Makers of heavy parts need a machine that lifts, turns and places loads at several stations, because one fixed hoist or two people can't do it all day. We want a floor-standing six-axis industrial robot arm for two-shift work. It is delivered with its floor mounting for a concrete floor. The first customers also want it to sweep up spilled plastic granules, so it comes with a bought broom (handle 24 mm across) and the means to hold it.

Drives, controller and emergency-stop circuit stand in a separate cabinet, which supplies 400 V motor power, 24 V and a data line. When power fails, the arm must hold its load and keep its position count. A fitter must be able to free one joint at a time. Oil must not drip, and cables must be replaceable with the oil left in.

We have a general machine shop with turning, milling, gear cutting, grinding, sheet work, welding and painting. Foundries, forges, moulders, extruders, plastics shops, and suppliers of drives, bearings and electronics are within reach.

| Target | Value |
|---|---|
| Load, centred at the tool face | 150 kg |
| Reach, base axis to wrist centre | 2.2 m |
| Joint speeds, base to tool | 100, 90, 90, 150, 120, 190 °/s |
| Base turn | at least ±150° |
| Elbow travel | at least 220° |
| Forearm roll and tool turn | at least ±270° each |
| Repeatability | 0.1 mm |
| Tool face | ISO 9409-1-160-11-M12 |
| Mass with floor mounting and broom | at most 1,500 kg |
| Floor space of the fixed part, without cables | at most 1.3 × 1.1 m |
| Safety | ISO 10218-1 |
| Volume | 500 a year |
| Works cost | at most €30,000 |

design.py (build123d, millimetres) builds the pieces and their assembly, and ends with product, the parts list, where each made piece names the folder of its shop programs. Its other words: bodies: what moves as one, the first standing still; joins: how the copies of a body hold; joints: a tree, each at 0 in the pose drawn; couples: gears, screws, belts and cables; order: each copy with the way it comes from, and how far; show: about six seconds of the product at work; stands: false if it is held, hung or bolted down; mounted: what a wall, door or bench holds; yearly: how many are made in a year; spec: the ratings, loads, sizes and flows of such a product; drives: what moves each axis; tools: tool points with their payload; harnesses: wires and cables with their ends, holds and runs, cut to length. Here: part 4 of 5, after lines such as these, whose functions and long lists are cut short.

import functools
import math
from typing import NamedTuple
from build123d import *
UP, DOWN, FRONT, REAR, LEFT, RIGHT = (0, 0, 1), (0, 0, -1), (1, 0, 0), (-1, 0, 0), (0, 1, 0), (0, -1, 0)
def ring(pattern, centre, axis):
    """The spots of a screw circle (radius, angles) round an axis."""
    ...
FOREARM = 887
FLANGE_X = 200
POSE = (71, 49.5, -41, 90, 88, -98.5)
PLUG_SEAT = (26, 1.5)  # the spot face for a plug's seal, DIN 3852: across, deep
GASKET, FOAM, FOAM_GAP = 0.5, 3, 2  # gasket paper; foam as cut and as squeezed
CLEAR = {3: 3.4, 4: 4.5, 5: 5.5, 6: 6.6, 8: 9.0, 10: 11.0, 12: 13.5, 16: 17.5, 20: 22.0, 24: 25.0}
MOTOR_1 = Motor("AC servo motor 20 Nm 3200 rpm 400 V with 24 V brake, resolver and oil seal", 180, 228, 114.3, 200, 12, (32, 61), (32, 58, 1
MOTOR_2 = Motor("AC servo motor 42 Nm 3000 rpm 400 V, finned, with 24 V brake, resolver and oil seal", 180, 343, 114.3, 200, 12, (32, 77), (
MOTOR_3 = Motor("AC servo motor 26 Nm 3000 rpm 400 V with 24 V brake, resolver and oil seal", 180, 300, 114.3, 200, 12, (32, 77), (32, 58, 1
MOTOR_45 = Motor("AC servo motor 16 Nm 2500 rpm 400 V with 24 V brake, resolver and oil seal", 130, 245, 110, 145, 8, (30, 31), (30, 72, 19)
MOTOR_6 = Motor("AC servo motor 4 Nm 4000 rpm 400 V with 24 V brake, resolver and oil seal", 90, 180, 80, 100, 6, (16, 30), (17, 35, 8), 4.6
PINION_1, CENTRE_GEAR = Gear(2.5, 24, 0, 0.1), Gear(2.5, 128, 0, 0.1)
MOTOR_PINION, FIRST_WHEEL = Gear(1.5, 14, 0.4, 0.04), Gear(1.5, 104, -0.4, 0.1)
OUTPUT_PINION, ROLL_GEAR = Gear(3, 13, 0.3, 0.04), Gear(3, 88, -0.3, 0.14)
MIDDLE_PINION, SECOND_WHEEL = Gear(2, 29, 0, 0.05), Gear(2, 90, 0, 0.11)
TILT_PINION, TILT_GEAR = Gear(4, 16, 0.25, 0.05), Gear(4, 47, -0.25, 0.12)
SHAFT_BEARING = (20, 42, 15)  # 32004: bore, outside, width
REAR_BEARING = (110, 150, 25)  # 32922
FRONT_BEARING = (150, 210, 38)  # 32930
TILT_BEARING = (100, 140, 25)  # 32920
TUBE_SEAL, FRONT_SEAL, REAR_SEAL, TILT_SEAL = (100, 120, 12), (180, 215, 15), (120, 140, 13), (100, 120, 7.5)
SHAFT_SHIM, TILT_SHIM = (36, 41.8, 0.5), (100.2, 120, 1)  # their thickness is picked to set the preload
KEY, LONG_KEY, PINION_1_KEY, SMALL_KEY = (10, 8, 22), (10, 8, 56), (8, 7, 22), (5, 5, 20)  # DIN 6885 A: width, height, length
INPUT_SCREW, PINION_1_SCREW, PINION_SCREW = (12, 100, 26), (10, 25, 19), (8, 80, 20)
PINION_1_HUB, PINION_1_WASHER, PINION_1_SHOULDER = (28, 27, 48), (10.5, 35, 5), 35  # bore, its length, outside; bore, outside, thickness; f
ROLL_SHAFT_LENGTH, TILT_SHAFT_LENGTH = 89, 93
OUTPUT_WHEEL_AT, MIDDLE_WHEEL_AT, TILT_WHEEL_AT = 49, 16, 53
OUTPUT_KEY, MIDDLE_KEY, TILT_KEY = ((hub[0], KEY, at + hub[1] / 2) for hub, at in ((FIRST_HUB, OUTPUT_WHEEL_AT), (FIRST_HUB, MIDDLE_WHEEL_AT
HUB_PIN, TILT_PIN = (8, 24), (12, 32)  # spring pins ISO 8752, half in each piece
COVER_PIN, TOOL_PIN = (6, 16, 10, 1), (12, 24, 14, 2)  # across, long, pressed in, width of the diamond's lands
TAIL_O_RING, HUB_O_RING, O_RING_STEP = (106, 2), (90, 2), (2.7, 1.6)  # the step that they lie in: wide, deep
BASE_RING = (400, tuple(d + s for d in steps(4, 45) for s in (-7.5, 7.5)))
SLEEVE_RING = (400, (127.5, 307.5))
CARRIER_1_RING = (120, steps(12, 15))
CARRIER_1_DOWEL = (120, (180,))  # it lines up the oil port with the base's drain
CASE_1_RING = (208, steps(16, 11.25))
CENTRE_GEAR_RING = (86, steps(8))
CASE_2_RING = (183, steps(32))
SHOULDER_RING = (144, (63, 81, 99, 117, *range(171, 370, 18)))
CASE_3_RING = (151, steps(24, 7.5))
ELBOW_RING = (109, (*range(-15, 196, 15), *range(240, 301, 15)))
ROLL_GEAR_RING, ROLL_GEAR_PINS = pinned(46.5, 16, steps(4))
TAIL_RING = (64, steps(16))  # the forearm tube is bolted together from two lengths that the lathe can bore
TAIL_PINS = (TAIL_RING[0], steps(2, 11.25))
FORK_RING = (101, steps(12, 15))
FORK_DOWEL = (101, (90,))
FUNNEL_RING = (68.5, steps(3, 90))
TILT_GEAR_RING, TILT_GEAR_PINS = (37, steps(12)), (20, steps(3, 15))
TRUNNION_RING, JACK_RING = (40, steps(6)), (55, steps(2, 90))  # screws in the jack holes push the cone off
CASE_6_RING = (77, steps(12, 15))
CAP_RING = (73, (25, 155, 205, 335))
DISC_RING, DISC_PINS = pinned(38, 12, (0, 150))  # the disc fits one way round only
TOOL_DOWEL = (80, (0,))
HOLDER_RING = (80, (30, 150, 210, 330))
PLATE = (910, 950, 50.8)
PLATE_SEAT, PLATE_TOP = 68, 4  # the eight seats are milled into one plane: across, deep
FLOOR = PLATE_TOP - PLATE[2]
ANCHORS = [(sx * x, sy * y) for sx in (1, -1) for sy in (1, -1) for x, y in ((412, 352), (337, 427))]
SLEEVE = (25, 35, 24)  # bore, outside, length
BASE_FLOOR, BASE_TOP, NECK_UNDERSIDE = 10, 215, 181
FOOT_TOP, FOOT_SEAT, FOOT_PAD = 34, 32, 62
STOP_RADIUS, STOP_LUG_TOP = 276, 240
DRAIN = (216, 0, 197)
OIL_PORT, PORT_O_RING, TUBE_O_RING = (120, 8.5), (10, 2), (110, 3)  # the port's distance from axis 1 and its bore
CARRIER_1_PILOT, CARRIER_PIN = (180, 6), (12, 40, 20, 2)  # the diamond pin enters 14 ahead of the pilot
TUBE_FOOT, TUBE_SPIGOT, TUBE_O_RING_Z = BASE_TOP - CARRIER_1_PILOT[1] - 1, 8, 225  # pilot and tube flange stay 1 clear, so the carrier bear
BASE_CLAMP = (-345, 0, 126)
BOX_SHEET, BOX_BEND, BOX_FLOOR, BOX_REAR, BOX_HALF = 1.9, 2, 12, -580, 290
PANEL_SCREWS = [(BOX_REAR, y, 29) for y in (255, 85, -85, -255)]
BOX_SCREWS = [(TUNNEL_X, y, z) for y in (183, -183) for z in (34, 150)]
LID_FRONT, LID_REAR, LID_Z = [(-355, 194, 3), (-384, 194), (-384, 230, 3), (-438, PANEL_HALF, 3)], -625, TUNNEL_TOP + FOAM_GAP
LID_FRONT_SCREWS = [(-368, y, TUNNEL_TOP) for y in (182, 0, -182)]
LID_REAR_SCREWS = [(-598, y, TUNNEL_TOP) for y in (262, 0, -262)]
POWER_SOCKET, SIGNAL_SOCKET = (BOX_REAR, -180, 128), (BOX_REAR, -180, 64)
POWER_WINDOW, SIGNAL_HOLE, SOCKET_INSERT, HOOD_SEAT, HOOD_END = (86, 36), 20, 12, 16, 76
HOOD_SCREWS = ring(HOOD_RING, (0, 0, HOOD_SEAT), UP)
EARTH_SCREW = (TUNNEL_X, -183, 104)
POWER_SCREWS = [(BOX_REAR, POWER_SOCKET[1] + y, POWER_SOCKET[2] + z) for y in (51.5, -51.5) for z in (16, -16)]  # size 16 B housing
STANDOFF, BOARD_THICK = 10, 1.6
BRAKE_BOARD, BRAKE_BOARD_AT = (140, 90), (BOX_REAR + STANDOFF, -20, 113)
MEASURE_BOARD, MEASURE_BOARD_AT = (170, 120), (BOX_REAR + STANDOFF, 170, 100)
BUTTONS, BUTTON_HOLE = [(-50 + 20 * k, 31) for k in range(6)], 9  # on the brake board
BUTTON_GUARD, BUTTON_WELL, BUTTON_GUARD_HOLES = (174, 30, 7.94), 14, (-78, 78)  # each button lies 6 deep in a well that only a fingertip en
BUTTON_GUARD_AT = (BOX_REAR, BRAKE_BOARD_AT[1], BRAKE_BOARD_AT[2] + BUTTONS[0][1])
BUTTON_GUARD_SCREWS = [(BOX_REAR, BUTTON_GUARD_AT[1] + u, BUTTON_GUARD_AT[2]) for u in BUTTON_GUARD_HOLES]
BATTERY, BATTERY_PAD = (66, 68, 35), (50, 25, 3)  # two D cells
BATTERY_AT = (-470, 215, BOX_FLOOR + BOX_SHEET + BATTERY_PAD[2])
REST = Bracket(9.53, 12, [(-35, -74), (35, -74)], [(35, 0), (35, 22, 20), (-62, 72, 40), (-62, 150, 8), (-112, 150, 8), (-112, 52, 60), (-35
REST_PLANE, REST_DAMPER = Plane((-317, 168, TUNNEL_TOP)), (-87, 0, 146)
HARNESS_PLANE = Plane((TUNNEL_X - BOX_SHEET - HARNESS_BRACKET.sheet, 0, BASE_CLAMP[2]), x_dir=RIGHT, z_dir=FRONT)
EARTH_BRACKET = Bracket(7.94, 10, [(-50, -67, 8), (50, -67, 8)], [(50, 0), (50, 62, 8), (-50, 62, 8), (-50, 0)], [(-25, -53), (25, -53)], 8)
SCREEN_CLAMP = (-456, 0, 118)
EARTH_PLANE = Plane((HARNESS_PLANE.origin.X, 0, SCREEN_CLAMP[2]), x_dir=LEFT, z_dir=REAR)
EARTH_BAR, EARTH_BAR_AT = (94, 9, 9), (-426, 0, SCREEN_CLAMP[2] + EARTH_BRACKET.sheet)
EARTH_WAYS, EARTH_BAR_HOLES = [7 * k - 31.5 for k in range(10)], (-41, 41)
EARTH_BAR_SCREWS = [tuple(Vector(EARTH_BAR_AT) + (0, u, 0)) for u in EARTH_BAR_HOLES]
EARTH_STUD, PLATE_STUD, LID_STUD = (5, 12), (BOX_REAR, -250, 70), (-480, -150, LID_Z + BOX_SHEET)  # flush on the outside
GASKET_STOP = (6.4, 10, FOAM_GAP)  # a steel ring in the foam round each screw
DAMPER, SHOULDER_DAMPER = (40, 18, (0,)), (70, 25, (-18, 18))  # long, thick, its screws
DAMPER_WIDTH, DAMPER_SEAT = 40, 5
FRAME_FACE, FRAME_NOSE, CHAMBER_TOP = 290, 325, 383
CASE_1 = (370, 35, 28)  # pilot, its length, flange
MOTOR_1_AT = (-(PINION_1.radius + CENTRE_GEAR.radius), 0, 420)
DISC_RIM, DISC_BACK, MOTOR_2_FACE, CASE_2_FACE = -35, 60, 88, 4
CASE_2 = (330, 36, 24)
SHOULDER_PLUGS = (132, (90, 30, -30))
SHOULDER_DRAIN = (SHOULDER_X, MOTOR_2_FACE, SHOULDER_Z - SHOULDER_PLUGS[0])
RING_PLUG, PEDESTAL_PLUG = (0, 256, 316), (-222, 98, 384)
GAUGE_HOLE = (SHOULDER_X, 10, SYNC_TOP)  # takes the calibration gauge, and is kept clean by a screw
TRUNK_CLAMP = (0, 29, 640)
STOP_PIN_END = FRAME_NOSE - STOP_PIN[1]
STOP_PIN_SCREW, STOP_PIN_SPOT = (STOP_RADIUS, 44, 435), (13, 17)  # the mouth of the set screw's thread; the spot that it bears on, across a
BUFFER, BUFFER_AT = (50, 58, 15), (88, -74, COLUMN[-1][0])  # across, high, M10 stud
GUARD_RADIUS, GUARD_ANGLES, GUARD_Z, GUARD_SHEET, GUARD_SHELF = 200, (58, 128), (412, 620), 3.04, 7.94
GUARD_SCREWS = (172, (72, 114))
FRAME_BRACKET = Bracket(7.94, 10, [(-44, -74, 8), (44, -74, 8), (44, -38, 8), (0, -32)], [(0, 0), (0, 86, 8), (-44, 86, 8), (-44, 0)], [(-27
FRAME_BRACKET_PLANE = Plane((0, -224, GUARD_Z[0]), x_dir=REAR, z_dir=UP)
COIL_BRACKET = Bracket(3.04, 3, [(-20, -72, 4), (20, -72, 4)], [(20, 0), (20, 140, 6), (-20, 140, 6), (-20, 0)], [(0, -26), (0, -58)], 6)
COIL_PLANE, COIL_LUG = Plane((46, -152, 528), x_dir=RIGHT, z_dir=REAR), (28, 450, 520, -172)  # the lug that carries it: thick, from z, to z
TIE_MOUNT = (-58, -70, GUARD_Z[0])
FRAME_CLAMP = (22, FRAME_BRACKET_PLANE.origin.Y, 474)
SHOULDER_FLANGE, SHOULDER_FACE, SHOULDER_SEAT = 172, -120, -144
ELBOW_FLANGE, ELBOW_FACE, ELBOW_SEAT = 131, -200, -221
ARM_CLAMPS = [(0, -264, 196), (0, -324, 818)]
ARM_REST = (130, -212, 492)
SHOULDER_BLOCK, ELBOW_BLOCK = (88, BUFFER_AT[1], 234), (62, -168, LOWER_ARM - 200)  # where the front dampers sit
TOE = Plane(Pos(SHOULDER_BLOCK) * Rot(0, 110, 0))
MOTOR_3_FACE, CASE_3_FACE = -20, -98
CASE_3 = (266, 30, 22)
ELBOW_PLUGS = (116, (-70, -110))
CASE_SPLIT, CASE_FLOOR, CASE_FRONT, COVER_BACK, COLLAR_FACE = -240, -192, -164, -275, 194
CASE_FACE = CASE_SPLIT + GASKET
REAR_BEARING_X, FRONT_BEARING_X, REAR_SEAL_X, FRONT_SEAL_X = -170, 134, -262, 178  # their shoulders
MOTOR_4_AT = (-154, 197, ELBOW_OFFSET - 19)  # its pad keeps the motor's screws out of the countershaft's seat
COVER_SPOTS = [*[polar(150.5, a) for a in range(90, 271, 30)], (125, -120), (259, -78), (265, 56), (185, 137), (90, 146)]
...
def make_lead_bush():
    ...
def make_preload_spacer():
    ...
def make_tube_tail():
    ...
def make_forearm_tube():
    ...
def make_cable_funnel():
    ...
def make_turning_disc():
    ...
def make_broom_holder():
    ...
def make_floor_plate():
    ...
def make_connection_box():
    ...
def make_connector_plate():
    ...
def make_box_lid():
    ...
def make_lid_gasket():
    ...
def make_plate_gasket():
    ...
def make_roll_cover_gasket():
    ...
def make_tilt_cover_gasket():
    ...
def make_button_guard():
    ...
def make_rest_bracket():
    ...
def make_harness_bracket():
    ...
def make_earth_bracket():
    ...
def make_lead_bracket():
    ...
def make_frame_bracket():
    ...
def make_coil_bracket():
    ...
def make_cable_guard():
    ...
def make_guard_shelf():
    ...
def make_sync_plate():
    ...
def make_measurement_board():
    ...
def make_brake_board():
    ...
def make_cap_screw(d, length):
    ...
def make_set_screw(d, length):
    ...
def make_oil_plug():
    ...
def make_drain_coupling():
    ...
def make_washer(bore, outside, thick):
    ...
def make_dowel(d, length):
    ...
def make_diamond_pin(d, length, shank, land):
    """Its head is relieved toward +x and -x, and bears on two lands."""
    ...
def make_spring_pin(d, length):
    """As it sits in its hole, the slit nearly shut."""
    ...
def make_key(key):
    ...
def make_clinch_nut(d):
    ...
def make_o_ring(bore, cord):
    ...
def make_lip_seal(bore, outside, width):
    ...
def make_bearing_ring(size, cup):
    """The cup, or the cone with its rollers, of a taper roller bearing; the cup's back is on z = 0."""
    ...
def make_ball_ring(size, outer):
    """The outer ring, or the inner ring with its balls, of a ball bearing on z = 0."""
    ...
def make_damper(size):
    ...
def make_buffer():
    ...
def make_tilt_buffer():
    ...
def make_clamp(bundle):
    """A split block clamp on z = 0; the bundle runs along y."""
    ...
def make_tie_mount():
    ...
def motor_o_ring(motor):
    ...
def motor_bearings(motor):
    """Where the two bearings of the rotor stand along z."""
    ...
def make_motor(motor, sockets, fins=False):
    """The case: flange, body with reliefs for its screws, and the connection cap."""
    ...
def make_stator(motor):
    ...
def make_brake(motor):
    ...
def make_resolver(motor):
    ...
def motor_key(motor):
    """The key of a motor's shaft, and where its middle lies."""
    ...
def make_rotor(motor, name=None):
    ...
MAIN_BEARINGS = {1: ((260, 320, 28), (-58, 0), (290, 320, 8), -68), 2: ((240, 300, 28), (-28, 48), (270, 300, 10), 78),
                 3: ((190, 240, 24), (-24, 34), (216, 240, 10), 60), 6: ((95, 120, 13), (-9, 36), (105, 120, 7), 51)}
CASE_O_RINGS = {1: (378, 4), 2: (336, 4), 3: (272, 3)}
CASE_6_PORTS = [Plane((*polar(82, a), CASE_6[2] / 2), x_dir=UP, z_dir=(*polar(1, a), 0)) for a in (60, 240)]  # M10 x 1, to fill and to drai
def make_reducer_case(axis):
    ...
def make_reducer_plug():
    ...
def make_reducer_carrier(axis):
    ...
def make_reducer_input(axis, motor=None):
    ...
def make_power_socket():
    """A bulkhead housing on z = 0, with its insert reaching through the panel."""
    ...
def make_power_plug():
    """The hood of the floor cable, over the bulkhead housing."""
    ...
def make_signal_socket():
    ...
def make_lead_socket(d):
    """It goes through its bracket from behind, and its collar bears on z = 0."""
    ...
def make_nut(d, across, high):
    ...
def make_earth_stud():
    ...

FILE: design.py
def make_earth_bar():
    ways = [(u, 0, EARTH_BAR[2]) for u in EARTH_WAYS]
    with BuildPart() as bar:
        Box(*EARTH_BAR, align=(Align.CENTER, Align.CENTER, Align.MIN))
        with Locations(ways):
            Cylinder(2.75, 3, align=(Align.CENTER, Align.CENTER, Align.MIN))
        with Locations(shifted(ways, UP, 3)):
            Box(0.8, 6, 2, mode=Mode.SUBTRACT)
        pierce([(u, EARTH_BAR[1] / 2, EARTH_BAR[2] / 2) for u in EARTH_WAYS], LEFT, 4.5, EARTH_BAR[1])
        pierce([(u, 0, EARTH_BAR[2]) for u in EARTH_BAR_HOLES], UP, CLEAR[4], EARTH_BAR[2])
    return bar.part


@functools.cache
def make_button():
    with BuildPart() as button:
        Box(12, 12, 7, align=(Align.CENTER, Align.CENTER, Align.MIN))
        turned([(0, 7), (5.8, 7), (5.8, STANDOFF - BOX_SHEET), (4, STANDOFF - BOX_SHEET), (4, 12, 1), (0, 12)])
    return button.part


def make_battery():
    with BuildPart() as battery:
        Box(*BATTERY, align=(Align.CENTER, Align.CENTER, Align.MIN))
        fillet(battery.edges().filter_by(Axis.X), 16)
    return battery.part


def make_battery_pad():
    with BuildPart() as pad:
        Box(*BATTERY_PAD, align=(Align.CENTER, Align.CENTER, Align.MAX))
    return pad.part


def make_broom_handle():
    with BuildPart() as handle:
        turned([(0, BRISTLES + 30 - BROOM_DOWN), (HANDLE / 2, BRISTLES + 30 - BROOM_DOWN), (HANDLE / 2, BROOM_UP, 8), (0, BROOM_UP)])
    return handle.part


def make_broom_head():
    long, wide, high = BROOM_HEAD
    with BuildPart() as head:
        add(drafted(oblong(-long / 2, long / 2, -wide / 2, wide / 2, 16), Plane.XY, (0, high), 0, 10))
        turned([(0, 10), (24, 10), (17, 105), (HANDLE / 2, 105), (HANDLE / 2, 30), (0, 30)])
    return head.part


def make_bristles():
    with BuildPart() as bristles:
        prism(outline(oblong(-140, 140, -22, 22, 4)), DOWN, 3)
        add([Solid.make_loft([outline(oblong(x * flare - half, x * flare + half, -wide, wide, 4), Plane.XY.offset(z)).outer_wire()
                              for z, flare, half, wide in ((-2, 1, 7, 20), (-BRISTLES, 1.2, 10, 34))], ruled=True) for x in range(-126, 127, 18)])
    return bristles.part


# ================================================================ where everything stands

BASE = Pos(0, 0, -FLOOR)
FRAME = BASE * Rot(0, 0, POSE[0])
LOWER = FRAME * Pos(on_shoulder(0)) * Rot(0, POSE[1], 0)
HOUSING = LOWER * Pos(on_elbow(0)) * Rot(0, POSE[2], 0)
FORK = HOUSING * Pos(on_roll(0)) * Rot(POSE[3], 0, 0)
TILT = FORK * Pos(FOREARM, 0, 0) * Rot(0, POSE[4], 0)
DISC = TILT * Rot(POSE[5], 0, 0)
LINKS = {"base": BASE, "frame": FRAME, "lower arm": LOWER, "elbow": HOUSING, "forearm": FORK, "tilt": TILT, "disc": DISC, "centre gear": FRAME,
         "rotor 1": FRAME, "rotor 2": FRAME, "rotor 3": HOUSING, "rotor 4": HOUSING, "rotor 5": FORK}


def place(link, at, z, x):
    return link * Plane(at, x_dir=x, z_dir=z).location


def point(link, at):
    return [round(v, 3) for v in (link * Pos(at)).position]


def way(link, along):
    return [round(v, 7) for v in (link * Pos(along)).position - link.position]


def meshing(mate, mate_gear, rough, gear):
    """The place rough, turned about its own z until its teeth stand in the gaps of the gear at mate."""
    def phase(own, other, teeth):
        seen = (own.inverse() * other).position
        return math.degrees(math.atan2(seen.Y, seen.X)) * teeth
    sense = round(Vector(way(mate, UP)).dot(Vector(way(rough, UP))))
    turn = (phase(rough, mate, gear.teeth) + sense * phase(mate, rough, mate_gear.teeth) + 180) % 360 / gear.teeth
    return rough * Rot(0, 0, turn)


def keyed(motor_place, motor):
    return motor_place * key_place(*motor_key(motor)).location


def pins(at, pattern, size, z):
    """Spring pins that reach equally far to both sides of the face at z."""
    return [at * Pos(p) * make_spring_pin(*size) for p in ring(pattern, (0, 0, z - size[1] / 2), UP)]


def pin_place(link, at, other, up, size):
    """A pin that is pressed into a face at at, with its x toward the other locator."""
    return place(link, Vector(at) - Vector(up) * size[2], up, Vector(other) - Vector(at))


def sealing(face, o_ring, depth_way):
    return face * Pos(0, 0, depth_way * 0.3 * o_ring[1]) * make_o_ring(*o_ring)


CASE_1_PLACE, CARRIER_1_PLACE = FRAME * Pos(0, 0, FRAME_FACE), BASE * Pos(0, 0, FRAME_FACE)
CASE_2_PLACE, CARRIER_2_PLACE = place(FRAME, on_shoulder(CASE_2_FACE), RIGHT, FRONT), place(LOWER, (0, CASE_2_FACE, 0), RIGHT, FRONT)
CASE_3_PLACE, CARRIER_3_PLACE = place(HOUSING, (0, CASE_3_FACE, 0), RIGHT, FRONT), place(LOWER, on_elbow(CASE_3_FACE), RIGHT, FRONT)
CASE_6_PLACE, CARRIER_6_PLACE = (place(link, (TILT_FACE, 0, 0), FRONT, LEFT) for link in (TILT, DISC))
MOTOR_PLACES = {1: place(FRAME, MOTOR_1_AT, DOWN, LEFT), 2: place(FRAME, on_shoulder(MOTOR_2_FACE), RIGHT, FRONT), 3: place(HOUSING, (0, MOTOR_3_FACE, 0), RIGHT, FRONT),
                4: place(HOUSING, MOTOR_4_AT, REAR, DOWN), 5: place(FORK, MOTOR_5_AT, RIGHT, REAR), 6: place(TILT, (MOTOR_6_FACE, 0, 0), FRONT, LEFT)}
# Each motor's power socket and resolver socket, on motor 6 the glands of its leads: the mouth, the way out of it, and its size
SOCKETS = {1: (((100, 16, -70), FRONT, 26), ((100, -24, -70), FRONT, 14)), 2: (((-108, 12, -312), REAR, 42), ((-108, -28, -312), REAR, 14)),
           3: (((98, -16, -272), FRONT, 26), ((98, 24, -272), FRONT, 14)), 4: (((32, -18, -253), DOWN, 21), ((32, 18, -253), DOWN, 14)),
           5: (((70, 16, -220), FRONT, 21), ((70, -16, -220), FRONT, 14)), 6: (((47, 0, -MOTOR_6_FACE + 6), FRONT, 10), ((47, 0, -MOTOR_6_FACE - 6), FRONT, 10))}
LEAD_PLACES = {name: place(FORK * LEAD_PLANE.location, spot, RIGHT, FRONT) for name, spot in LEAD_SPOTS.items()}

CENTRE_GEAR_PLACE = FRAME * Pos(0, 0, CENTRE_GEAR_Z)
ROTOR_1 = meshing(CENTRE_GEAR_PLACE, CENTRE_GEAR, MOTOR_PLACES[1], PINION_1)
ROLL_GEAR_PLACE = place(FORK, (TAIL_END, 0, 0), REAR, LEFT)
ROLL_SHAFT = meshing(ROLL_GEAR_PLACE, ROLL_GEAR, place(HOUSING, (COUNTERSHAFT_X[0], *COUNTERSHAFT), FRONT, LEFT), OUTPUT_PINION)
ROTOR_4 = meshing(ROLL_SHAFT, FIRST_WHEEL, MOTOR_PLACES[4], MOTOR_PINION)
TILT_GEAR_PLACE = place(TILT, (0, -TILT_RECESS, 0), RIGHT, FRONT)
TILT_SHAFT = meshing(TILT_GEAR_PLACE, TILT_GEAR, place(FORK, (OUTPUT_SHAFT_X, SHAFT_END_Y, 0), RIGHT, FRONT), TILT_PINION)
MIDDLE_SHAFT = meshing(TILT_SHAFT, SECOND_WHEEL, place(FORK, (MIDDLE_SHAFT_X, SHAFT_END_Y, 0), RIGHT, FRONT), MIDDLE_PINION)
ROTOR_5 = meshing(MIDDLE_SHAFT, FIRST_WHEEL, MOTOR_PLACES[5], MOTOR_PINION)
# place, length, key
COUNTERSHAFTS = [(ROLL_SHAFT, ROLL_SHAFT_LENGTH, OUTPUT_KEY), (TILT_SHAFT, TILT_SHAFT_LENGTH, TILT_KEY), (MIDDLE_SHAFT, TILT_SHAFT_LENGTH, MIDDLE_KEY)]
SHAFT_BEARINGS = [place(shaft, (0, 0, z), inward, FRONT) for shaft, length, _ in COUNTERSHAFTS for z, inward in ((0, UP), (length, DOWN))]
SHIMMED = (0, 3, 5)  # those in the covers
TILT_BEARINGS = [place(FORK, (FOREARM, s * TILT_BEARING_Y, 0), (0, s, 0), FRONT) for s in (-1, 1)]
REAR_BEARING_PLACE, FRONT_BEARING_PLACE = place(HOUSING, on_roll(REAR_BEARING_X), REAR, LEFT), place(HOUSING, on_roll(FRONT_BEARING_X), FRONT, LEFT)
TUBE, TOOL = place(FORK, (0, 0, 0), FRONT, LEFT), place(DISC, (0, 0, 0), FRONT, LEFT)
COVER_PIN_PLACES = [(HOUSING, *on_case(COVER_DOWELS, CASE_FACE), REAR), (FORK, *on_side(CHEEK_DOWELS, GEAR_FACE), RIGHT)]
BROOM = DISC * Pos(BROOM_X - 0.25, 0, 0) * Rot(0, 0, 15)

# body, bundle, middle of the foot, up, the way from screw to screw
CLAMP_PLACES = {"base": ("base", TRUNK, BASE_CLAMP, DOWN, LEFT), "trunk": ("frame", TRUNK, TRUNK_CLAMP, RIGHT, FRONT), "frame": ("frame", ARM_BUNDLE, FRAME_CLAMP, RIGHT, UP),
                "shoulder": ("lower arm", ARM_BUNDLE, ARM_CLAMPS[0], RIGHT, FRONT), "elbow": ("lower arm", ARM_BUNDLE, ARM_CLAMPS[1], RIGHT, FRONT),
                "top": ("elbow", ARM_BUNDLE, TOP_CLAMP, UP, FRONT), "rear": ("elbow", WRIST_BUNDLE, REAR_CLAMP, DOWN, LEFT), "wrist": ("forearm", WRIST_BUNDLE, FORK_CLAMP, LEFT, UP),
                "screen": ("base", SCREENS, SCREEN_CLAMP, DOWN, LEFT)}
# body, spot, up
STUD_PLACES = [("base", PLATE_STUD, FRONT), ("base", LID_STUD, DOWN)]
DAMPER_PLACES = [("base", tuple(REST_PLANE.from_local_coords(REST_DAMPER)), LEFT), *[("lower arm", at, FRONT) for at in (ARM_REST, ELBOW_BLOCK)],
                 ("lower arm", (-ELBOW_BLOCK[0], *ELBOW_BLOCK[1:]), REAR)]
PLUG_PLACES = [("frame", RING_PLUG, LEFT), *[("frame", (PEDESTAL_PLUG[0], s * PEDESTAL_PLUG[1], PEDESTAL_PLUG[2]), (0, s, 0)) for s in (1, -1)],
               *[("frame", p, LEFT) for p in ring(SHOULDER_PLUGS, on_shoulder(MOTOR_2_FACE), LEFT)], *[("elbow", p, REAR) for p in on_case(COVER_PLUGS, COVER_BACK)],
               *[("elbow", p, LEFT) for p in ring(ELBOW_PLUGS, (0, MOTOR_3_FACE - 4, 0), LEFT)], *[("forearm", p, RIGHT) for p in WRIST_PLUGS]]
SYNC_SCREW_PLACES = [(body, spot, up) for body, at, up, notch in SYNC_PLACES for spot in sync_spots(at, up, notch)]


class Screws(NamedTuple):
    """Socket head screws whose heads bear at the spots."""
    body: str
    d: int
    length: int
    spots: list
    up: tuple


DRAW_SCREWS = {1: "Turn pinion screw", 2: "Shoulder input screw", 3: "Elbow input screw", 4: "Roll pinion screw", 5: "Tilt pinion screw"}
HUB_SCREWS = ("Roll gear screw", "Tail screw", "Tilt gear screw", "Disc screw", *DRAW_SCREWS.values())  # class 12.9, on dry faces


def motor_screws(body, motor, at, up, length):
    return Screws(body, motor.screw, length, shifted(ring(motor.ring, at, up), up, motor.flange), up)


def draw_screw(axis, size, at, up, floor):
    """at: the motor's face. floor: how far from it the shaft's thread begins."""
    return Screws(f"rotor {axis}", *size[:2], shifted([at], up, floor + size[1] - size[2]), up)


# On the moving links every screw goes in with locking liquid
SCREWS = {
    "Anchor screw": Screws("base", 20, PLATE[2] + 3, [(x, y, PLATE_TOP + 3) for x, y in ANCHORS], UP),  # drawn down to the floor; each goes on into its socket, bonded 200 deep in the concrete
    "Base bolt": Screws("base", 24, 80, ring(BASE_RING, (0, 0, FOOT_SEAT + 4), UP), UP),
    "Turn carrier screw": Screws("base", 16, 60, ring(CARRIER_1_RING, (0, 0, NECK_UNDERSIDE), UP), DOWN),
    "Box screw": Screws("base", 8, 16, shifted(BOX_SCREWS, REAR, BOX_SHEET), REAR),
    "Harness bracket screw": Screws("base", 8, 30, bracket_spots(EARTH_BRACKET, EARTH_PLANE, EARTH_BRACKET.sheet), REAR),
    "Earth bar screw": Screws("base", 4, 16, shifted(EARTH_BAR_SCREWS, UP, EARTH_BAR[2]), UP),
    "Earth screw": Screws("base", 6, 12, shifted([EARTH_SCREW], REAR, BOX_SHEET), REAR),
    "Plate screw": Screws("base", 6, 12, PANEL_SCREWS, REAR),
    "Button guard screw": Screws("base", 4, 14, shifted(BUTTON_GUARD_SCREWS, REAR, BUTTON_GUARD[2]), REAR),
    "Lid screw": Screws("base", 6, 12, shifted(LID_FRONT_SCREWS + LID_REAR_SCREWS, UP, FOAM_GAP + BOX_SHEET), UP),
    "Socket screw": Screws("base", 4, 10, shifted(POWER_SCREWS, REAR, 4), REAR),
    "Hood screw": Screws("base", 4, 16, [(BOX_REAR - HOOD_SEAT - 6, POWER_SOCKET[1] + u, POWER_SOCKET[2]) for u, _, _ in HOOD_SCREWS], REAR),
    "Board screw": Screws("base", 3, 8, shifted(BOARD_STANDOFFS, FRONT, BOARD_THICK), FRONT),
    "Rest screw": Screws("base", 10, 25, bracket_spots(REST, REST_PLANE, REST.sheet), UP),
    "Turn case screw": Screws("frame", 12, 50, ring(CASE_1_RING, (0, 0, FRAME_FACE - CASE_1[2]), UP), DOWN),
    "Centre gear screw": Screws("centre gear", 8, 40, ring(CENTRE_GEAR_RING, (0, 0, CENTRE_GEAR_Z + CENTRE_GEAR_WIDTH), UP), UP),
    "Gauge screw": Screws("frame", 10, 12, [GAUGE_HOLE], UP),
    "Coil bracket screw": Screws("frame", 6, 12, bracket_spots(COIL_BRACKET, COIL_PLANE, COIL_BRACKET.sheet), REAR),
    "Turn motor screw": motor_screws("frame", MOTOR_1, MOTOR_1_AT, UP, 40),
    "Shoulder motor screw": motor_screws("frame", MOTOR_2, on_shoulder(MOTOR_2_FACE), LEFT, 40),
    "Shoulder case screw": Screws("frame", 12, 45, ring(CASE_2_RING, on_shoulder(CASE_2_FACE - CASE_2[2]), LEFT), RIGHT),
    "Guard screw": Screws("frame", 8, 20, ring(GUARD_SCREWS, (0, 0, GUARD_Z[0] + GUARD_SHELF), UP), UP),
    "Tie mount screw": Screws("frame", 6, 12, shifted([TIE_MOUNT], UP, 3), UP),
    "Frame bracket screw": Screws("frame", 8, 20, shifted(FRAME_BRACKET_SCREWS, UP, FRAME_BRACKET.sheet), UP),
    "Shoulder screw": Screws("lower arm", 16, 50, ring(SHOULDER_RING, (0, SHOULDER_SEAT, 0), LEFT), RIGHT),
    "Shoulder damper screw": Screws("lower arm", 8, 16, shifted(SHOULDER_DAMPER_SCREWS, TOE_UP, DAMPER_SEAT), TOE_UP),
    "Elbow screw": Screws("lower arm", 12, 40, ring(ELBOW_RING, on_elbow(ELBOW_SEAT), LEFT), RIGHT),
    "Elbow case screw": Screws("elbow", 10, 40, ring(CASE_3_RING, (0, CASE_3_FACE - CASE_3[2], 0), LEFT), RIGHT),
    "Elbow motor screw": motor_screws("elbow", MOTOR_3, (0, MOTOR_3_FACE, 0), LEFT, 40),
    "Roll motor screw": motor_screws("elbow", MOTOR_45, MOTOR_4_AT, FRONT, 22),
    "Roll cover screw": Screws("elbow", 8, 25, on_case(COVER_SPOTS, CASE_SPLIT - 12), REAR),
    "Funnel screw": Screws("elbow", 4, 14, ring(FUNNEL_RING, on_roll(COVER_BACK - FUNNEL_FLANGE), FRONT), REAR),
    "Roll gear screw": Screws("forearm", 8, 30, ring(ROLL_GEAR_RING, (TAIL_END - ROLL_GEAR_WEB, 0, 0), FRONT), REAR),
    "Tail screw": Screws("forearm", 8, 30, ring(TAIL_RING, (TUBE_JOINT - TAIL_FLANGE, 0, 0), FRONT), REAR),
    "Fork screw": Screws("forearm", 12, 45, ring(FORK_RING, (TUBE_FLANGE[0], 0, 0), FRONT), REAR),
    "Tilt motor screw": motor_screws("forearm", MOTOR_45, MOTOR_5_AT, LEFT, 30),
    "Wrist tie screw": Screws("forearm", 6, 10, shifted([WRIST_TIE], LEFT, 3), LEFT),
    "Lead bracket screw": Screws("forearm", 6, 10, bracket_spots(LEAD_BRACKET, LEAD_PLANE, LEAD_BRACKET.sheet), LEFT),
    "Gear cover screw": Screws("forearm", 6, 20, on_side(GEAR_COVER_SPOTS, GEAR_SPLIT - COVER_SEAT), RIGHT),
    "Cable cover screw": Screws("forearm", 6, 20, on_side(CHEEK_SPOTS, CABLE_SPLIT + COVER_SEAT), LEFT),
    "Tilt gear screw": Screws("tilt", 10, 90, ring(TILT_GEAR_RING, (0, -TILT_RECESS - TILT_GEAR_WEB, 0), LEFT), RIGHT),
    "Trunnion screw": Screws("tilt", 8, 60, ring(TRUNNION_RING, (0, TILT_RECESS + TRUNNION_WEB, 0), LEFT), LEFT),
    "Disc case screw": Screws("tilt", 6, 35, ring(CASE_6_RING, (TILT_FACE + CASE_6[2], 0, 0), FRONT), FRONT),
    "Disc motor screw": motor_screws("tilt", MOTOR_6, (MOTOR_6_FACE, 0, 0), REAR, 20),
    "Cap screw": Screws("tilt", 5, 16, ring(CAP_RING, (TILT_REAR - CAP_FLANGE, 0, 0), FRONT), REAR),
    "Disc screw": Screws("disc", 8, 30, ring(DISC_RING, (DISC_SCREW_X, 0, 0), FRONT), FRONT),
    DRAW_SCREWS[1]: draw_screw(1, PINION_1_SCREW, MOTOR_1_AT, DOWN, MOTOR_1.shaft[1]),
    DRAW_SCREWS[2]: draw_screw(2, INPUT_SCREW, on_shoulder(MOTOR_2_FACE), RIGHT, MOTOR_2.shaft[1]),
    DRAW_SCREWS[3]: draw_screw(3, INPUT_SCREW, (0, MOTOR_3_FACE, 0), RIGHT, MOTOR_3.shaft[1]),
    DRAW_SCREWS[4]: draw_screw(4, PINION_SCREW, MOTOR_4_AT, REAR, 0),
    DRAW_SCREWS[5]: draw_screw(5, PINION_SCREW, MOTOR_5_AT, RIGHT, 0),
    "Holder screw": Screws("disc", 12, 30, ring(HOLDER_RING, (HOLDER_SCREW_X, 0, 0), FRONT), FRONT),
    **{f"{name.capitalize()} clamp screw": Screws(body, 6, CLAMPS[bundle][3], shifted(clamp_spots(bundle, at, across), up, CLAMPS[bundle][1]), up)
       for name, (body, bundle, at, up, across) in CLAMP_PLACES.items()},
}


def screws(name):
    body, d, length, spots, up = SCREWS[name]
    return [p * make_cap_screw(d, length) for p in seats(spots, up, LINKS[body])]


def clamps(size):
    return [place(LINKS[body], at, up, across) * make_clamp(bundle) for body, bundle, at, up, across in CLAMP_PLACES.values() if bundle == size]


def lead_socket(name):
    return LEAD_PLACES[name] * make_lead_socket(LEAD_SOCKETS[name][0])


def lead_nut(name):
    d = LEAD_SOCKETS[name][0]
    return LEAD_PLACES[name] * Pos(0, 0, LEAD_BRACKET.sheet) * make_nut(d, d + 3, 3)


def rotor_rings(motor, outer, *axes):
    return [MOTOR_PLACES[k] * Pos(0, 0, z) * make_ball_ring(motor.bearing, outer) for k in axes for z in motor_bearings(motor)]


def rotor_seals(motor, *axes):
    return [MOTOR_PLACES[k] * Pos(0, 0, motor.seal_floor) * make_lip_seal(*motor.seal) for k in axes]


def main_rings(axis, at, outer):
    size, heights = MAIN_BEARINGS[axis][:2]
    return [at * Pos(0, 0, z) * make_ball_ring(size, outer) for z in heights]


def main_seal(axis, at):
    """Its lip looks toward the oil."""
    size, z = MAIN_BEARINGS[axis][2:]
    return at * (Pos(0, 0, z) if z < 0 else Pos(0, 0, z + size[2]) * Rot(180, 0, 0)) * make_lip_seal(*size)


def standing(places, piece, lift=0.0):
    return [seats([at], up, LINKS[body])[0] * Pos(0, 0, lift) * piece for body, at, up in places]


if __name__ == "__main__":
    assembly = Compound(children=[
        BASE * make_floor_plate(),  # Floor plate-1
        BASE * make_base(),  # Base-1
        *[p * make_guide_sleeve() for p in seats(ring(SLEEVE_RING, (0, 0, -SLEEVE[2] / 2), UP), UP, BASE)],  # Guide sleeve
        *[p * make_washer(21, 37, 3) for p in seats([(x, y, PLATE_TOP) for x, y in ANCHORS], UP, BASE)],  # Anchor washer
        *[p * make_washer(25, 44, 4) for p in seats(ring(BASE_RING, (0, 0, FOOT_SEAT), UP), UP, BASE)],  # Base washer
        BASE * make_connection_box(),  # Connection box-1
        BASE * make_connector_plate(),  # Connector plate-1
        place(BASE, (BOX_REAR + BOX_SHEET, 0, 0), FRONT, LEFT) * make_plate_gasket(),  # Plate gasket-1
        place(BASE, BUTTON_GUARD_AT, REAR, LEFT) * make_button_guard(),  # Button guard-1
        BASE * Pos(0, 0, LID_Z) * make_box_lid(),  # Box lid-1
        BASE * Pos(0, 0, LID_Z - FOAM) * make_lid_gasket(),  # Lid gasket-1
        *[p * make_clinch_nut(6) for p in seats(shifted(LID_REAR_SCREWS, DOWN, BOX_SHEET), DOWN, BASE)],  # Lid nut
        *[p * make_clinch_nut(6) for p in seats(shifted(PANEL_SCREWS, FRONT, 2 * BOX_SHEET + FOAM_GAP), FRONT, BASE)],  # Plate nut
        *[p * make_clinch_nut(4) for p in seats(shifted(POWER_SCREWS + BUTTON_GUARD_SCREWS, FRONT, BOX_SHEET), FRONT, BASE)],  # Socket nut
        *[p * make_washer(3, 4.2, STANDOFF) for p in seats(shifted(BOARD_STANDOFFS, REAR, STANDOFF), FRONT, BASE)],  # Standoff
        place(BASE, POWER_SOCKET, REAR, LEFT) * make_power_socket(),  # Power socket-1
        place(BASE, POWER_SOCKET, REAR, LEFT) * make_power_plug(),  # Power plug-1
        place(BASE, SIGNAL_SOCKET, REAR, LEFT) * make_signal_socket(),  # Signal socket-1
        place(BASE, SIGNAL_SOCKET, FRONT, LEFT) * Pos(0, 0, BOX_SHEET) * make_nut(SIGNAL_HOLE, 26, 4),  # Signal socket nut-1

        place(BASE, MEASURE_BOARD_AT, FRONT, LEFT) * make_measurement_board(),  # Measurement board-1
        place(BASE, BRAKE_BOARD_AT, FRONT, LEFT) * make_brake_board(),  # Brake board-1
        *[p * make_button() for p in seats(on_board(BRAKE_BOARD_AT, BUTTONS), REAR, BASE)],  # Brake button
        BASE * Pos(BATTERY_AT) * make_battery(),  # Battery-1
        BASE * Pos(BATTERY_AT) * make_battery_pad(),  # Battery pad-1
        place(BASE, DRAIN, FRONT, LEFT) * make_drain_coupling(),  # Drain coupling-1
        BASE * REST_PLANE.location * make_rest_bracket(),  # Rest bracket-1
        BASE * HARNESS_PLANE.location * make_harness_bracket(),  # Harness bracket-1
        BASE * EARTH_PLANE.location * make_earth_bracket(),  # Earth bracket-1
        place(BASE, EARTH_BAR_AT, UP, LEFT) * make_earth_bar(),  # Earth bar-1
        *standing(STUD_PLACES, make_earth_stud()),  # Earth stud
        *standing(STUD_PLACES, make_nut(EARTH_STUD[0], 8, 5), BOX_SHEET),  # Earth nut
        *[p * make_washer(*GASKET_STOP) for p in seats(shifted(PANEL_SCREWS, FRONT, BOX_SHEET), FRONT, BASE) + seats(LID_FRONT_SCREWS + LID_REAR_SCREWS, UP, BASE)],  # Gasket stop
        sealing(BASE * Pos(OIL_PORT[0], 0, BASE_TOP), PORT_O_RING, 1),  # Port O-ring-1
        BASE * Pos(0, 0, TUBE_O_RING_Z) * make_o_ring(*TUBE_O_RING),  # Tube O-ring-1
        BASE * Pos(0, 0, TUBE_FOOT) * make_cable_tube(),  # Cable tube-1
        pin_place(BASE, *ring(CARRIER_1_DOWEL, (0, 0, BASE_TOP), UP), (0, 0, BASE_TOP), UP, CARRIER_PIN) * make_diamond_pin(*CARRIER_PIN),  # Carrier diamond pin-1

        CASE_1_PLACE * make_reducer_case(1),  # Turn reducer case-1
        CARRIER_1_PLACE * make_reducer_carrier(1),  # Turn reducer carrier-1
        CASE_1_PLACE * make_reducer_input(1),  # Turn reducer input-1
        *main_rings(1, CASE_1_PLACE, True),  # Turn reducer outer ring
        *main_rings(1, CARRIER_1_PLACE, False),  # Turn reducer inner ring
        main_seal(1, CASE_1_PLACE),  # Turn reducer seal-1
        sealing(CASE_1_PLACE, CASE_O_RINGS[1], -1),  # Turn O-ring-1
        CENTRE_GEAR_PLACE * make_centre_gear(),  # Centre gear-1
        FRAME * make_frame(),  # Frame-1
        place(FRAME, (0, 0, CHAMBER_TOP + TUBE_SEAL[2]), DOWN, FRONT) * make_lip_seal(*TUBE_SEAL),  # Tube seal-1
        place(FRAME, (STOP_RADIUS, 0, STOP_PIN_END), UP, LEFT) * make_stop_pin(),  # Stop pin-1
        place(FRAME, (STOP_RADIUS, STOP_PIN_SPOT[1] + 25, STOP_PIN_SCREW[2]), LEFT, FRONT) * make_set_screw(12, 25),  # Stop pin screw-1
        MOTOR_PLACES[1] * make_motor(MOTOR_1, SOCKETS[1]),  # Turn motor-1
        MOTOR_PLACES[1] * make_stator(MOTOR_1),  # Turn stator-1
        MOTOR_PLACES[1] * make_brake(MOTOR_1),  # Turn brake-1
        MOTOR_PLACES[1] * make_resolver(MOTOR_1),  # Turn resolver-1
        *rotor_rings(MOTOR_1, True, 1),  # Turn rotor outer ring
        *rotor_rings(MOTOR_1, False, 1),  # Turn rotor inner ring
        *rotor_seals(MOTOR_1, 1),  # Turn rotor lip seal
        ROTOR_1 * make_rotor(MOTOR_1, "Turn rotor"),  # Turn rotor-1
        ROTOR_1 * Pos(0, 0, PINION_1_SHOULDER) * make_turn_pinion(),  # Turn pinion-1
        ROTOR_1 * Pos(0, 0, PINION_1_SHOULDER + PINION_1_HUB[1]) * make_washer(*PINION_1_WASHER),  # Turn pinion washer-1
        FRAME * Pos(0, 0, GUARD_Z[0]) * make_cable_guard(),  # Cable guard-1
        *[FRAME * Pos(0, 0, z) * make_guard_shelf() for z in (GUARD_Z[0], GUARD_Z[1] - GUARD_SHELF)],  # Guard shelf
        FRAME * FRAME_BRACKET_PLANE.location * make_frame_bracket(),  # Frame bracket-1
        FRAME * COIL_PLANE.location * make_coil_bracket(),  # Coil bracket-1
        place(FRAME, SHOULDER_DRAIN, LEFT, FRONT) * make_drain_coupling(),  # Drain coupling-2
        FRAME * Pos(BUFFER_AT) * make_buffer(),  # Buffer-1
        FRAME * Pos(TIE_MOUNT) * make_tie_mount(),  # Tie mount-1

        CASE_2_PLACE * make_reducer_case(2),  # Shoulder reducer case-1
        CARRIER_2_PLACE * make_reducer_carrier(2),  # Shoulder reducer carrier-1
        CASE_2_PLACE * make_reducer_input(2, MOTOR_2),  # Shoulder reducer input-1
        *main_rings(2, CASE_2_PLACE, True),  # Shoulder reducer outer ring
        *main_rings(2, CARRIER_2_PLACE, False),  # Shoulder reducer inner ring
        main_seal(2, CASE_2_PLACE),  # Shoulder reducer seal-1
        sealing(CASE_2_PLACE, CASE_O_RINGS[2], 1),  # Shoulder O-ring-1
        MOTOR_PLACES[2] * make_motor(MOTOR_2, SOCKETS[2], fins=True),  # Shoulder motor-1
        MOTOR_PLACES[2] * make_stator(MOTOR_2),  # Shoulder stator-1
        MOTOR_PLACES[2] * make_brake(MOTOR_2),  # Shoulder brake-1
        MOTOR_PLACES[2] * make_resolver(MOTOR_2),  # Shoulder resolver-1
        *rotor_rings(MOTOR_2, True, 2),  # Shoulder rotor outer ring
        *rotor_rings(MOTOR_2, False, 2),  # Shoulder rotor inner ring
        *rotor_seals(MOTOR_2, 2),  # Shoulder rotor lip seal
        MOTOR_PLACES[2] * make_rotor(MOTOR_2, "Shoulder rotor"),  # Shoulder rotor-1
        LOWER * make_lower_arm(),  # Lower arm-1

        CASE_3_PLACE * make_reducer_case(3),  # Elbow reducer case-1
        CARRIER_3_PLACE * make_reducer_carrier(3),  # Elbow reducer carrier-1
        CASE_3_PLACE * make_reducer_input(3, MOTOR_3),  # Elbow reducer input-1
        *main_rings(3, CASE_3_PLACE, True),  # Elbow reducer outer ring
        *main_rings(3, CARRIER_3_PLACE, False),  # Elbow reducer inner ring
        main_seal(3, CASE_3_PLACE),  # Elbow reducer seal-1
        sealing(CASE_3_PLACE, CASE_O_RINGS[3], 1),  # Elbow O-ring-1
        MOTOR_PLACES[3] * make_motor(MOTOR_3, SOCKETS[3]),  # Elbow motor-1
        MOTOR_PLACES[3] * make_stator(MOTOR_3),  # Elbow stator-1
        MOTOR_PLACES[3] * make_brake(MOTOR_3),  # Elbow brake-1
        MOTOR_PLACES[3] * make_resolver(MOTOR_3),  # Elbow resolver-1
        *rotor_rings(MOTOR_3, True, 3),  # Elbow rotor outer ring
        *rotor_rings(MOTOR_3, False, 3),  # Elbow rotor inner ring
        *rotor_seals(MOTOR_3, 3),  # Elbow rotor lip seal
        MOTOR_PLACES[3] * make_rotor(MOTOR_3, "Elbow rotor"),  # Elbow rotor-1
        keyed(ROTOR_1, MOTOR_1) * make_key(PINION_1_KEY),  # Motor key-1
        *[keyed(MOTOR_PLACES[k], MOTOR_2) * make_key(LONG_KEY) for k in (2, 3)],  # Input key
        *[sealing(MOTOR_PLACES[k], motor_o_ring(MOTOR_1), -1) for k in (1, 2, 3)],  # Motor O-ring
        HOUSING * make_elbow_housing(),  # Elbow housing-1

        HOUSING * make_roll_gear_cover(),  # Roll gear cover-1
        HOUSING * case_plane(CASE_SPLIT).location * make_roll_cover_gasket(),  # Roll cover gasket-1
        place(HOUSING, on_roll(COVER_BACK), REAR, RIGHT) * make_cable_funnel(),  # Cable funnel-1
        MOTOR_PLACES[4] * make_motor(MOTOR_45, SOCKETS[4]),  # Roll motor-1
        MOTOR_PLACES[5] * make_motor(MOTOR_45, SOCKETS[5]),  # Tilt motor-1
        *[MOTOR_PLACES[k] * make_stator(MOTOR_45) for k in (4, 5)],  # Wrist stator
        *[MOTOR_PLACES[k] * make_brake(MOTOR_45) for k in (4, 5)],  # Wrist brake
        *[MOTOR_PLACES[k] * make_resolver(MOTOR_45) for k in (4, 5)],  # Wrist resolver
        *rotor_rings(MOTOR_45, True, 4, 5),  # Wrist rotor outer ring
        *rotor_rings(MOTOR_45, False, 4, 5),  # Wrist rotor inner ring
        *rotor_seals(MOTOR_45, 4, 5),  # Wrist rotor lip seal
        *[p * make_rotor(MOTOR_45, "Wrist rotor") for p in (ROTOR_4, ROTOR_5)],  # Wrist rotor
        *[sealing(MOTOR_PLACES[k], motor_o_ring(MOTOR_45), -1) for k in (4, 5)],  # Wrist motor O-ring
        *[p * make_motor_pinion() for p in (ROTOR_4, ROTOR_5)],  # Motor pinion
        ROLL_SHAFT * make_output_pinion_shaft(),  # Output pinion shaft-1
        ROLL_SHAFT * Pos(0, 0, OUTPUT_WHEEL_AT) * make_first_wheel(),  # First wheel-1
        ROLL_GEAR_PLACE * make_roll_gear(),  # Roll gear-1
        REAR_BEARING_PLACE * Pos(0, 0, REAR_BEARING[2]) * make_preload_spacer(),  # Preload spacer-1
        REAR_BEARING_PLACE * make_bearing_ring(REAR_BEARING, True),  # Rear bearing cup-1
        REAR_BEARING_PLACE * make_bearing_ring(REAR_BEARING, False),  # Rear bearing cone-1
        FRONT_BEARING_PLACE * make_bearing_ring(FRONT_BEARING, True),  # Front bearing cup-1
        FRONT_BEARING_PLACE * make_bearing_ring(FRONT_BEARING, False),  # Front bearing cone-1
        place(HOUSING, on_roll(FRONT_SEAL_X + FRONT_SEAL[2]), REAR, LEFT) * make_lip_seal(*FRONT_SEAL),  # Front seal-1
        place(HOUSING, on_roll(REAR_SEAL_X), FRONT, LEFT) * make_lip_seal(*REAR_SEAL),  # Rear seal-1
        TUBE * make_tube_tail(),  # Tube tail-1
        TUBE * make_forearm_tube(),  # Forearm tube-1
        *[TUBE * Pos(0, 0, z + O_RING_STEP[1] / 2) * make_o_ring(*TAIL_O_RING) for z in (TAIL_END, TUBE_JOINT)],  # Tail O-ring
        *[*pins(TUBE, ROLL_GEAR_PINS, HUB_PIN, TAIL_END), *pins(TUBE, TAIL_PINS, HUB_PIN, TUBE_JOINT), *pins(TOOL, DISC_PINS, HUB_PIN, DISC_BACK_X)],  # Hub pin
        *standing([("forearm", TUBE_PLUG, LEFT)], make_oil_plug(), -PLUG_SEAT[1]),  # Blanking plug

        FORK * make_wrist_fork(),  # Wrist fork-1
        FORK * make_tilt_gear_cover(),  # Tilt gear cover-1
        FORK * make_wrist_cable_cover(),  # Wrist cable cover-1
        FORK * side_plane(GEAR_FACE).location * make_tilt_cover_gasket(),  # Tilt cover gasket-1
        place(FORK, WRIST_TIE, LEFT, UP) * make_tie_mount(),  # Tie mount-2
        FORK * LEAD_PLANE.location * make_lead_bracket(),  # Lead bracket-1
        lead_socket("Motor"),  # Motor lead socket-1
        lead_socket("Resolver"),  # Resolver lead socket-1
        lead_nut("Motor"),  # Motor lead nut-1
        lead_nut("Resolver"),  # Resolver lead nut-1
        MIDDLE_SHAFT * make_middle_pinion_shaft(),  # Middle pinion shaft-1
        MIDDLE_SHAFT * Pos(0, 0, MIDDLE_WHEEL_AT) * make_first_wheel(),  # First wheel-2
        TILT_SHAFT * make_tilt_pinion_shaft(),  # Tilt pinion shaft-1
        TILT_SHAFT * Pos(0, 0, TILT_WHEEL_AT) * make_second_wheel(),  # Second wheel-1
        *[shaft * key_place(*key).location * make_key(KEY) for shaft, _, key in COUNTERSHAFTS],  # Wheel key
        *[p * make_bearing_ring(SHAFT_BEARING, True) for p in SHAFT_BEARINGS],  # Shaft bearing cup
        *[p * make_bearing_ring(SHAFT_BEARING, False) for p in SHAFT_BEARINGS],  # Shaft bearing cone
        *[SHAFT_BEARINGS[k] * Pos(0, 0, -SHAFT_SHIM[2]) * make_washer(*SHAFT_SHIM) for k in SHIMMED],  # Shaft shim
        TILT_BEARINGS[1] * Pos(0, 0, TILT_BEARING[2]) * make_washer(*TILT_SHIM),  # Tilt shim-1
        *[p * make_bearing_ring(TILT_BEARING, True) for p in TILT_BEARINGS],  # Tilt bearing cup
        *[p * make_bearing_ring(TILT_BEARING, False) for p in TILT_BEARINGS],  # Tilt bearing cone
        *[p * Pos(0, 0, TILT_SEAL_Y - TILT_BEARING_Y) * make_lip_seal(*TILT_SEAL) for p in TILT_BEARINGS],  # Tilt seal
        *[pin_place(link, dowel, diamond, up, COVER_PIN) * make_dowel(*COVER_PIN[:2]) for link, dowel, diamond, up in COVER_PIN_PLACES],  # Cover dowel
        *[pin_place(link, diamond, dowel, up, COVER_PIN) * make_diamond_pin(*COVER_PIN) for link, dowel, diamond, up in COVER_PIN_PLACES],  # Cover diamond pin
        TUBE * Pos(ring(FORK_DOWEL, (0, 0, TUBE_FLANGE[1] - 10), UP)[0]) * make_dowel(12, 24),  # Flange dowel-1
        TILT_GEAR_PLACE * make_tilt_gear(),  # Tilt gear-1
        *pins(TILT_GEAR_PLACE, TILT_GEAR_PINS, TILT_PIN, 0),  # Tilt pin
        TILT_GEAR_PLACE * Pos(0, 0, O_RING_STEP[1] / 2) * make_o_ring(*HUB_O_RING),  # Hub O-ring-1
        place(TILT, (0, TILT_RECESS, 0), LEFT, FRONT) * make_trunnion(),  # Trunnion-1
        TILT * make_tilt_housing(),  # Tilt housing-1
        place(TILT, (0, TILT_RECESS + TRUNNION_END, 0), LEFT, FRONT) * make_lead_bush(),  # Lead bush-1
        place(TILT, (TILT_REAR, 0, 0), REAR, LEFT) * make_motor_cap(),  # Motor cap-1

        CASE_6_PLACE * make_reducer_case(6),  # Disc reducer case-1
        CARRIER_6_PLACE * make_reducer_carrier(6),  # Disc reducer carrier-1
        CASE_6_PLACE * make_reducer_input(6, MOTOR_6),  # Disc reducer input-1
        *main_rings(6, CASE_6_PLACE, True),  # Disc reducer outer ring
        *main_rings(6, CARRIER_6_PLACE, False),  # Disc reducer inner ring
        main_seal(6, CASE_6_PLACE),  # Disc reducer seal-1
        *[CASE_6_PLACE * port.location * make_reducer_plug() for port in CASE_6_PORTS],  # Disc reducer plug
        MOTOR_PLACES[6] * make_motor(MOTOR_6, SOCKETS[6]),  # Disc motor-1
        MOTOR_PLACES[6] * make_stator(MOTOR_6),  # Disc stator-1
        MOTOR_PLACES[6] * make_brake(MOTOR_6),  # Disc brake-1
        MOTOR_PLACES[6] * make_resolver(MOTOR_6),  # Disc resolver-1
        *rotor_rings(MOTOR_6, True, 6),  # Disc rotor outer ring
        *rotor_rings(MOTOR_6, False, 6),  # Disc rotor inner ring
        *rotor_seals(MOTOR_6, 6),  # Disc rotor lip seal
        MOTOR_PLACES[6] * make_rotor(MOTOR_6),  # Disc rotor-1
        keyed(MOTOR_PLACES[6], MOTOR_6) * make_key(SMALL_KEY),  # Disc motor key-1
        sealing(MOTOR_PLACES[6], motor_o_ring(MOTOR_6), -1),  # Disc motor O-ring-1
        TOOL * make_turning_disc(),  # Turning disc-1
        pin_place(TOOL, *ring(TOOL_DOWEL, (0, 0, FLANGE_X), UP), (0, 0, FLANGE_X), DOWN, TOOL_PIN) * make_diamond_pin(*TOOL_PIN),  # Holder diamond pin-1
        TOOL * make_broom_holder(),  # Broom holder-1
        *[TOOL * Pos(0, y, BROOM_X - 0.25 + HANDLE / 2 + 12) * make_set_screw(10, 12) for y in SET_SCREWS],  # Set screw
        BROOM * make_broom_handle(),  # Broom handle-1
        BROOM * Pos(0, 0, BRISTLES - BROOM_DOWN) * make_broom_head(),  # Broom head-1
        BROOM * Pos(0, 0, BRISTLES - BROOM_DOWN) * make_bristles(),  # Bristles-1

        *clamps(TRUNK),  # Trunk clamp
        *clamps(SCREENS),  # Screen clamp
        *clamps(ARM_BUNDLE),  # Arm clamp
        *clamps(WRIST_BUNDLE),  # Wrist cable clamp
        *standing(DAMPER_PLACES, make_damper(DAMPER)),  # Damper
        LOWER * TOE.location * make_damper(SHOULDER_DAMPER),  # Shoulder damper-1
        *standing(DAMPER_PLACES, make_cap_screw(8, 16), DAMPER_SEAT),  # Damper screw
        *standing(TILT_BUFFER_PLACES, make_tilt_buffer()),  # Tilt buffer
        *standing(PLUG_PLACES, make_oil_plug(), -PLUG_SEAT[1]),  # Oil plug
        *[place(LINKS[body], at, up, Vector(notch).cross(Vector(up))) * make_sync_plate() for body, at, up, notch in SYNC_PLACES],  # Sync plate
        *standing(SYNC_SCREW_PLACES, make_cap_screw(4, 8), SYNC_PLATE[2]),  # Sync screw
        *screws("Anchor screw"),  # Anchor screw
        *screws("Base bolt"),  # Base bolt
        *screws("Turn carrier screw"),  # Turn carrier screw
        *screws("Box screw"),  # Box screw
        *screws("Harness bracket screw"),  # Harness bracket screw
        *screws("Earth bar screw"),  # Earth bar screw
        *screws("Earth screw"),  # Earth screw
        *screws("Plate screw"),  # Plate screw
        *screws("Button guard screw"),  # Button guard screw
        *screws("Lid screw"),  # Lid screw
        *screws("Socket screw"),  # Socket screw
        *screws("Hood screw"),  # Hood screw
        *screws("Board screw"),  # Board screw
        *screws("Rest screw"),  # Rest screw
        *screws("Turn case screw"),  # Turn case screw
        *screws("Centre gear screw"),  # Centre gear screw
        *screws("Gauge screw"),  # Gauge screw
        *screws("Coil bracket screw"),  # Coil bracket screw
        *screws("Turn motor screw"),  # Turn motor screw
        *screws("Shoulder motor screw"),  # Shoulder motor screw
        *screws("Shoulder case screw"),  # Shoulder case screw
        *screws("Guard screw"),  # Guard screw
        *screws("Tie mount screw"),  # Tie mount screw
        *screws("Frame bracket screw"),  # Frame bracket screw
        *screws("Shoulder screw"),  # Shoulder screw
        *screws("Shoulder damper screw"),  # Shoulder damper screw
        *screws("Elbow screw"),  # Elbow screw
        *screws("Elbow case screw"),  # Elbow case screw
        *screws("Elbow motor screw"),  # Elbow motor screw
        *screws("Roll motor screw"),  # Roll motor screw
        *screws("Roll cover screw"),  # Roll cover screw
        *screws("Funnel screw"),  # Funnel screw
        *screws("Roll gear screw"),  # Roll gear screw
        *screws("Tail screw"),  # Tail screw
        *screws("Fork screw"),  # Fork screw
        *screws("Tilt motor screw"),  # Tilt motor screw
        *screws("Wrist tie screw"),  # Wrist tie screw
        *screws("Lead bracket screw"),  # Lead bracket screw
        *screws("Gear cover screw"),  # Gear cover screw
        *screws("Cable cover screw"),  # Cable cover screw
        *screws("Tilt gear screw"),  # Tilt gear screw
        *screws("Trunnion screw"),  # Trunnion screw
        *screws("Disc case screw"),  # Disc case screw
        *screws("Disc motor screw"),  # Disc motor screw
        *screws("Cap screw"),  # Cap screw
        *screws("Disc screw"),  # Disc screw
        *screws("Turn pinion screw"),  # Turn pinion screw
        *screws("Shoulder input screw"),  # Shoulder input screw
        *screws("Elbow input screw"),  # Elbow input screw
        *screws("Roll pinion screw"),  # Roll pinion screw
        *screws("Tilt pinion screw"),  # Tilt pinion screw
        *screws("Holder screw"),  # Holder screw
        *screws("Base clamp screw"),  # Base clamp screw
        *screws("Trunk clamp screw"),  # Trunk clamp screw
        *screws("Frame clamp screw"),  # Frame clamp screw
        *screws("Shoulder clamp screw"),  # Shoulder clamp screw
        *screws("Elbow clamp screw"),  # Elbow clamp screw
        *screws("Top clamp screw"),  # Top clamp screw
        *screws("Rear clamp screw"),  # Rear clamp screw
        *screws("Wrist clamp screw"),  # Wrist clamp screw
        *screws("Screen clamp screw"),  # Screen clamp screw
    ])


# ================================================================ the product

YEARLY = 500
PAINT = "#ddd6c6 paint"
IRON, ALLOY, GEAR_STEEL, STEEL, SHAFT_STEEL, ZINC_SHEET = "ductile iron", "aluminium A356", "case-hardening steel 16MnCr5", "mild steel S235", "alloy steel 42CrMo4", "galvanised steel DX51D"
MADE = {
    **dict.fromkeys(("Base", "Frame", "Lower arm", "Elbow housing", "Forearm tube"), (IRON, PAINT)),
    **dict.fromkeys(("Wrist fork", "Tilt housing", "Roll gear cover", "Tilt gear cover", "Wrist cable cover", "Motor cap"), (ALLOY, PAINT)),
    **dict.fromkeys(("Turn pinion", "Centre gear", "Motor pinion", "First wheel", "Second wheel", "Middle pinion shaft", "Output pinion shaft", "Tilt pinion shaft", "Roll gear", "Tilt gear"), (GEAR_STEEL, "steel")),
    **dict.fromkeys(("Cable guard", "Guard shelf", "Frame bracket", "Coil bracket", "Rest bracket", "Button guard"), (STEEL, PAINT)),
    **dict.fromkeys(("Harness bracket", "Earth bracket", "Lead bracket"), (STEEL, "zinc steel")),
    **dict.fromkeys(("Cable funnel", "Lead bush"), ("acetal (POM)", "black plastic")),
    **dict.fromkeys(("Roll cover gasket", "Tilt cover gasket"), ("card", "#8a8f86 card")),
    **dict.fromkeys(("Lid gasket", "Plate gasket"), ("foam", "black foam")),
    **dict.fromkeys(("Guide sleeve", "Cable tube"), ("steel C45", "blackened steel")),
    **dict.fromkeys(("Connection box", "Connector plate", "Box lid"), (ZINC_SHEET, "zinc steel")),
    **dict.fromkeys(("Measurement board", "Brake board"), ("FR4", "green plastic")),
    "Floor plate": (STEEL, "#8b8a88 paint"), "Tube tail": (IRON, "cast iron"), "Trunnion": (SHAFT_STEEL, "steel"), "Stop pin": (SHAFT_STEEL, PAINT), "Turning disc": (SHAFT_STEEL, "blackened steel"),
    "Preload spacer": ("steel C45", "steel"), "Broom holder": ("aluminium 6061-T6", "aluminium"), "Sync plate": ("stainless steel 304", "stainless steel"),
}
# axis: case, name and number of the parts inside, motor, the link that carries it
MOTORS = {1: ("Turn motor", "Turn", 1, MOTOR_1, "frame"), 2: ("Shoulder motor", "Shoulder", 1, MOTOR_2, "frame"), 3: ("Elbow motor", "Elbow", 1, MOTOR_3, "elbow"),
          4: ("Roll motor", "Wrist", 1, MOTOR_45, "elbow"), 5: ("Tilt motor", "Wrist", 2, MOTOR_45, "forearm"), 6: ("Disc motor", "Disc", 1, MOTOR_6, "tilt")}
MOTOR_SHARES = {"stator": (0.44, "copper"), "rotor": (0.22, "steel"), "brake": (0.11, "blackened steel"), "resolver": (0.01, "steel")}
# axis: what is bought, kg of case, carrier, input, each bearing ring and the seal
REDUCER_UNITS = {1: ("hollow cycloidal reducer 3100 Nm, 35:1, with main bearings", 28, 40, 3, 1.6, 2.3, 0.05), 2: ("cycloidal reducer 7000 Nm, 200:1, with main bearings", 23, 66, 1.6, 1.5, 2.2, 0.06),
                 3: ("cycloidal reducer 3700 Nm, 185:1, with main bearings", 12, 29, 1.4, 0.9, 1.2, 0.05), 6: ("cycloidal reducer 410 Nm, 126:1, with main bearings and motor flange", 2.8, 4, 0.15, 0.12, 0.16, 0.015)}
REDUCER_PARTS = [("case", "steel", PAINT), ("carrier", "steel", PAINT), *[(part, "steel", "steel") for part in ("input", "outer ring", "inner ring")], ("seal", "rubber FKM", "black rubber")]
BEARINGS = {"Shaft bearing": ("32004", SHAFT_BEARING, 100), "Rear bearing": ("32922", REAR_BEARING, 1250), "Front bearing": ("32930", FRONT_BEARING, 3900), "Tilt bearing": ("32920", TILT_BEARING, 1150)}
SEALS = {"Tube seal": TUBE_SEAL, "Front seal": FRONT_SEAL, "Rear seal": REAR_SEAL, "Tilt seal": TILT_SEAL}
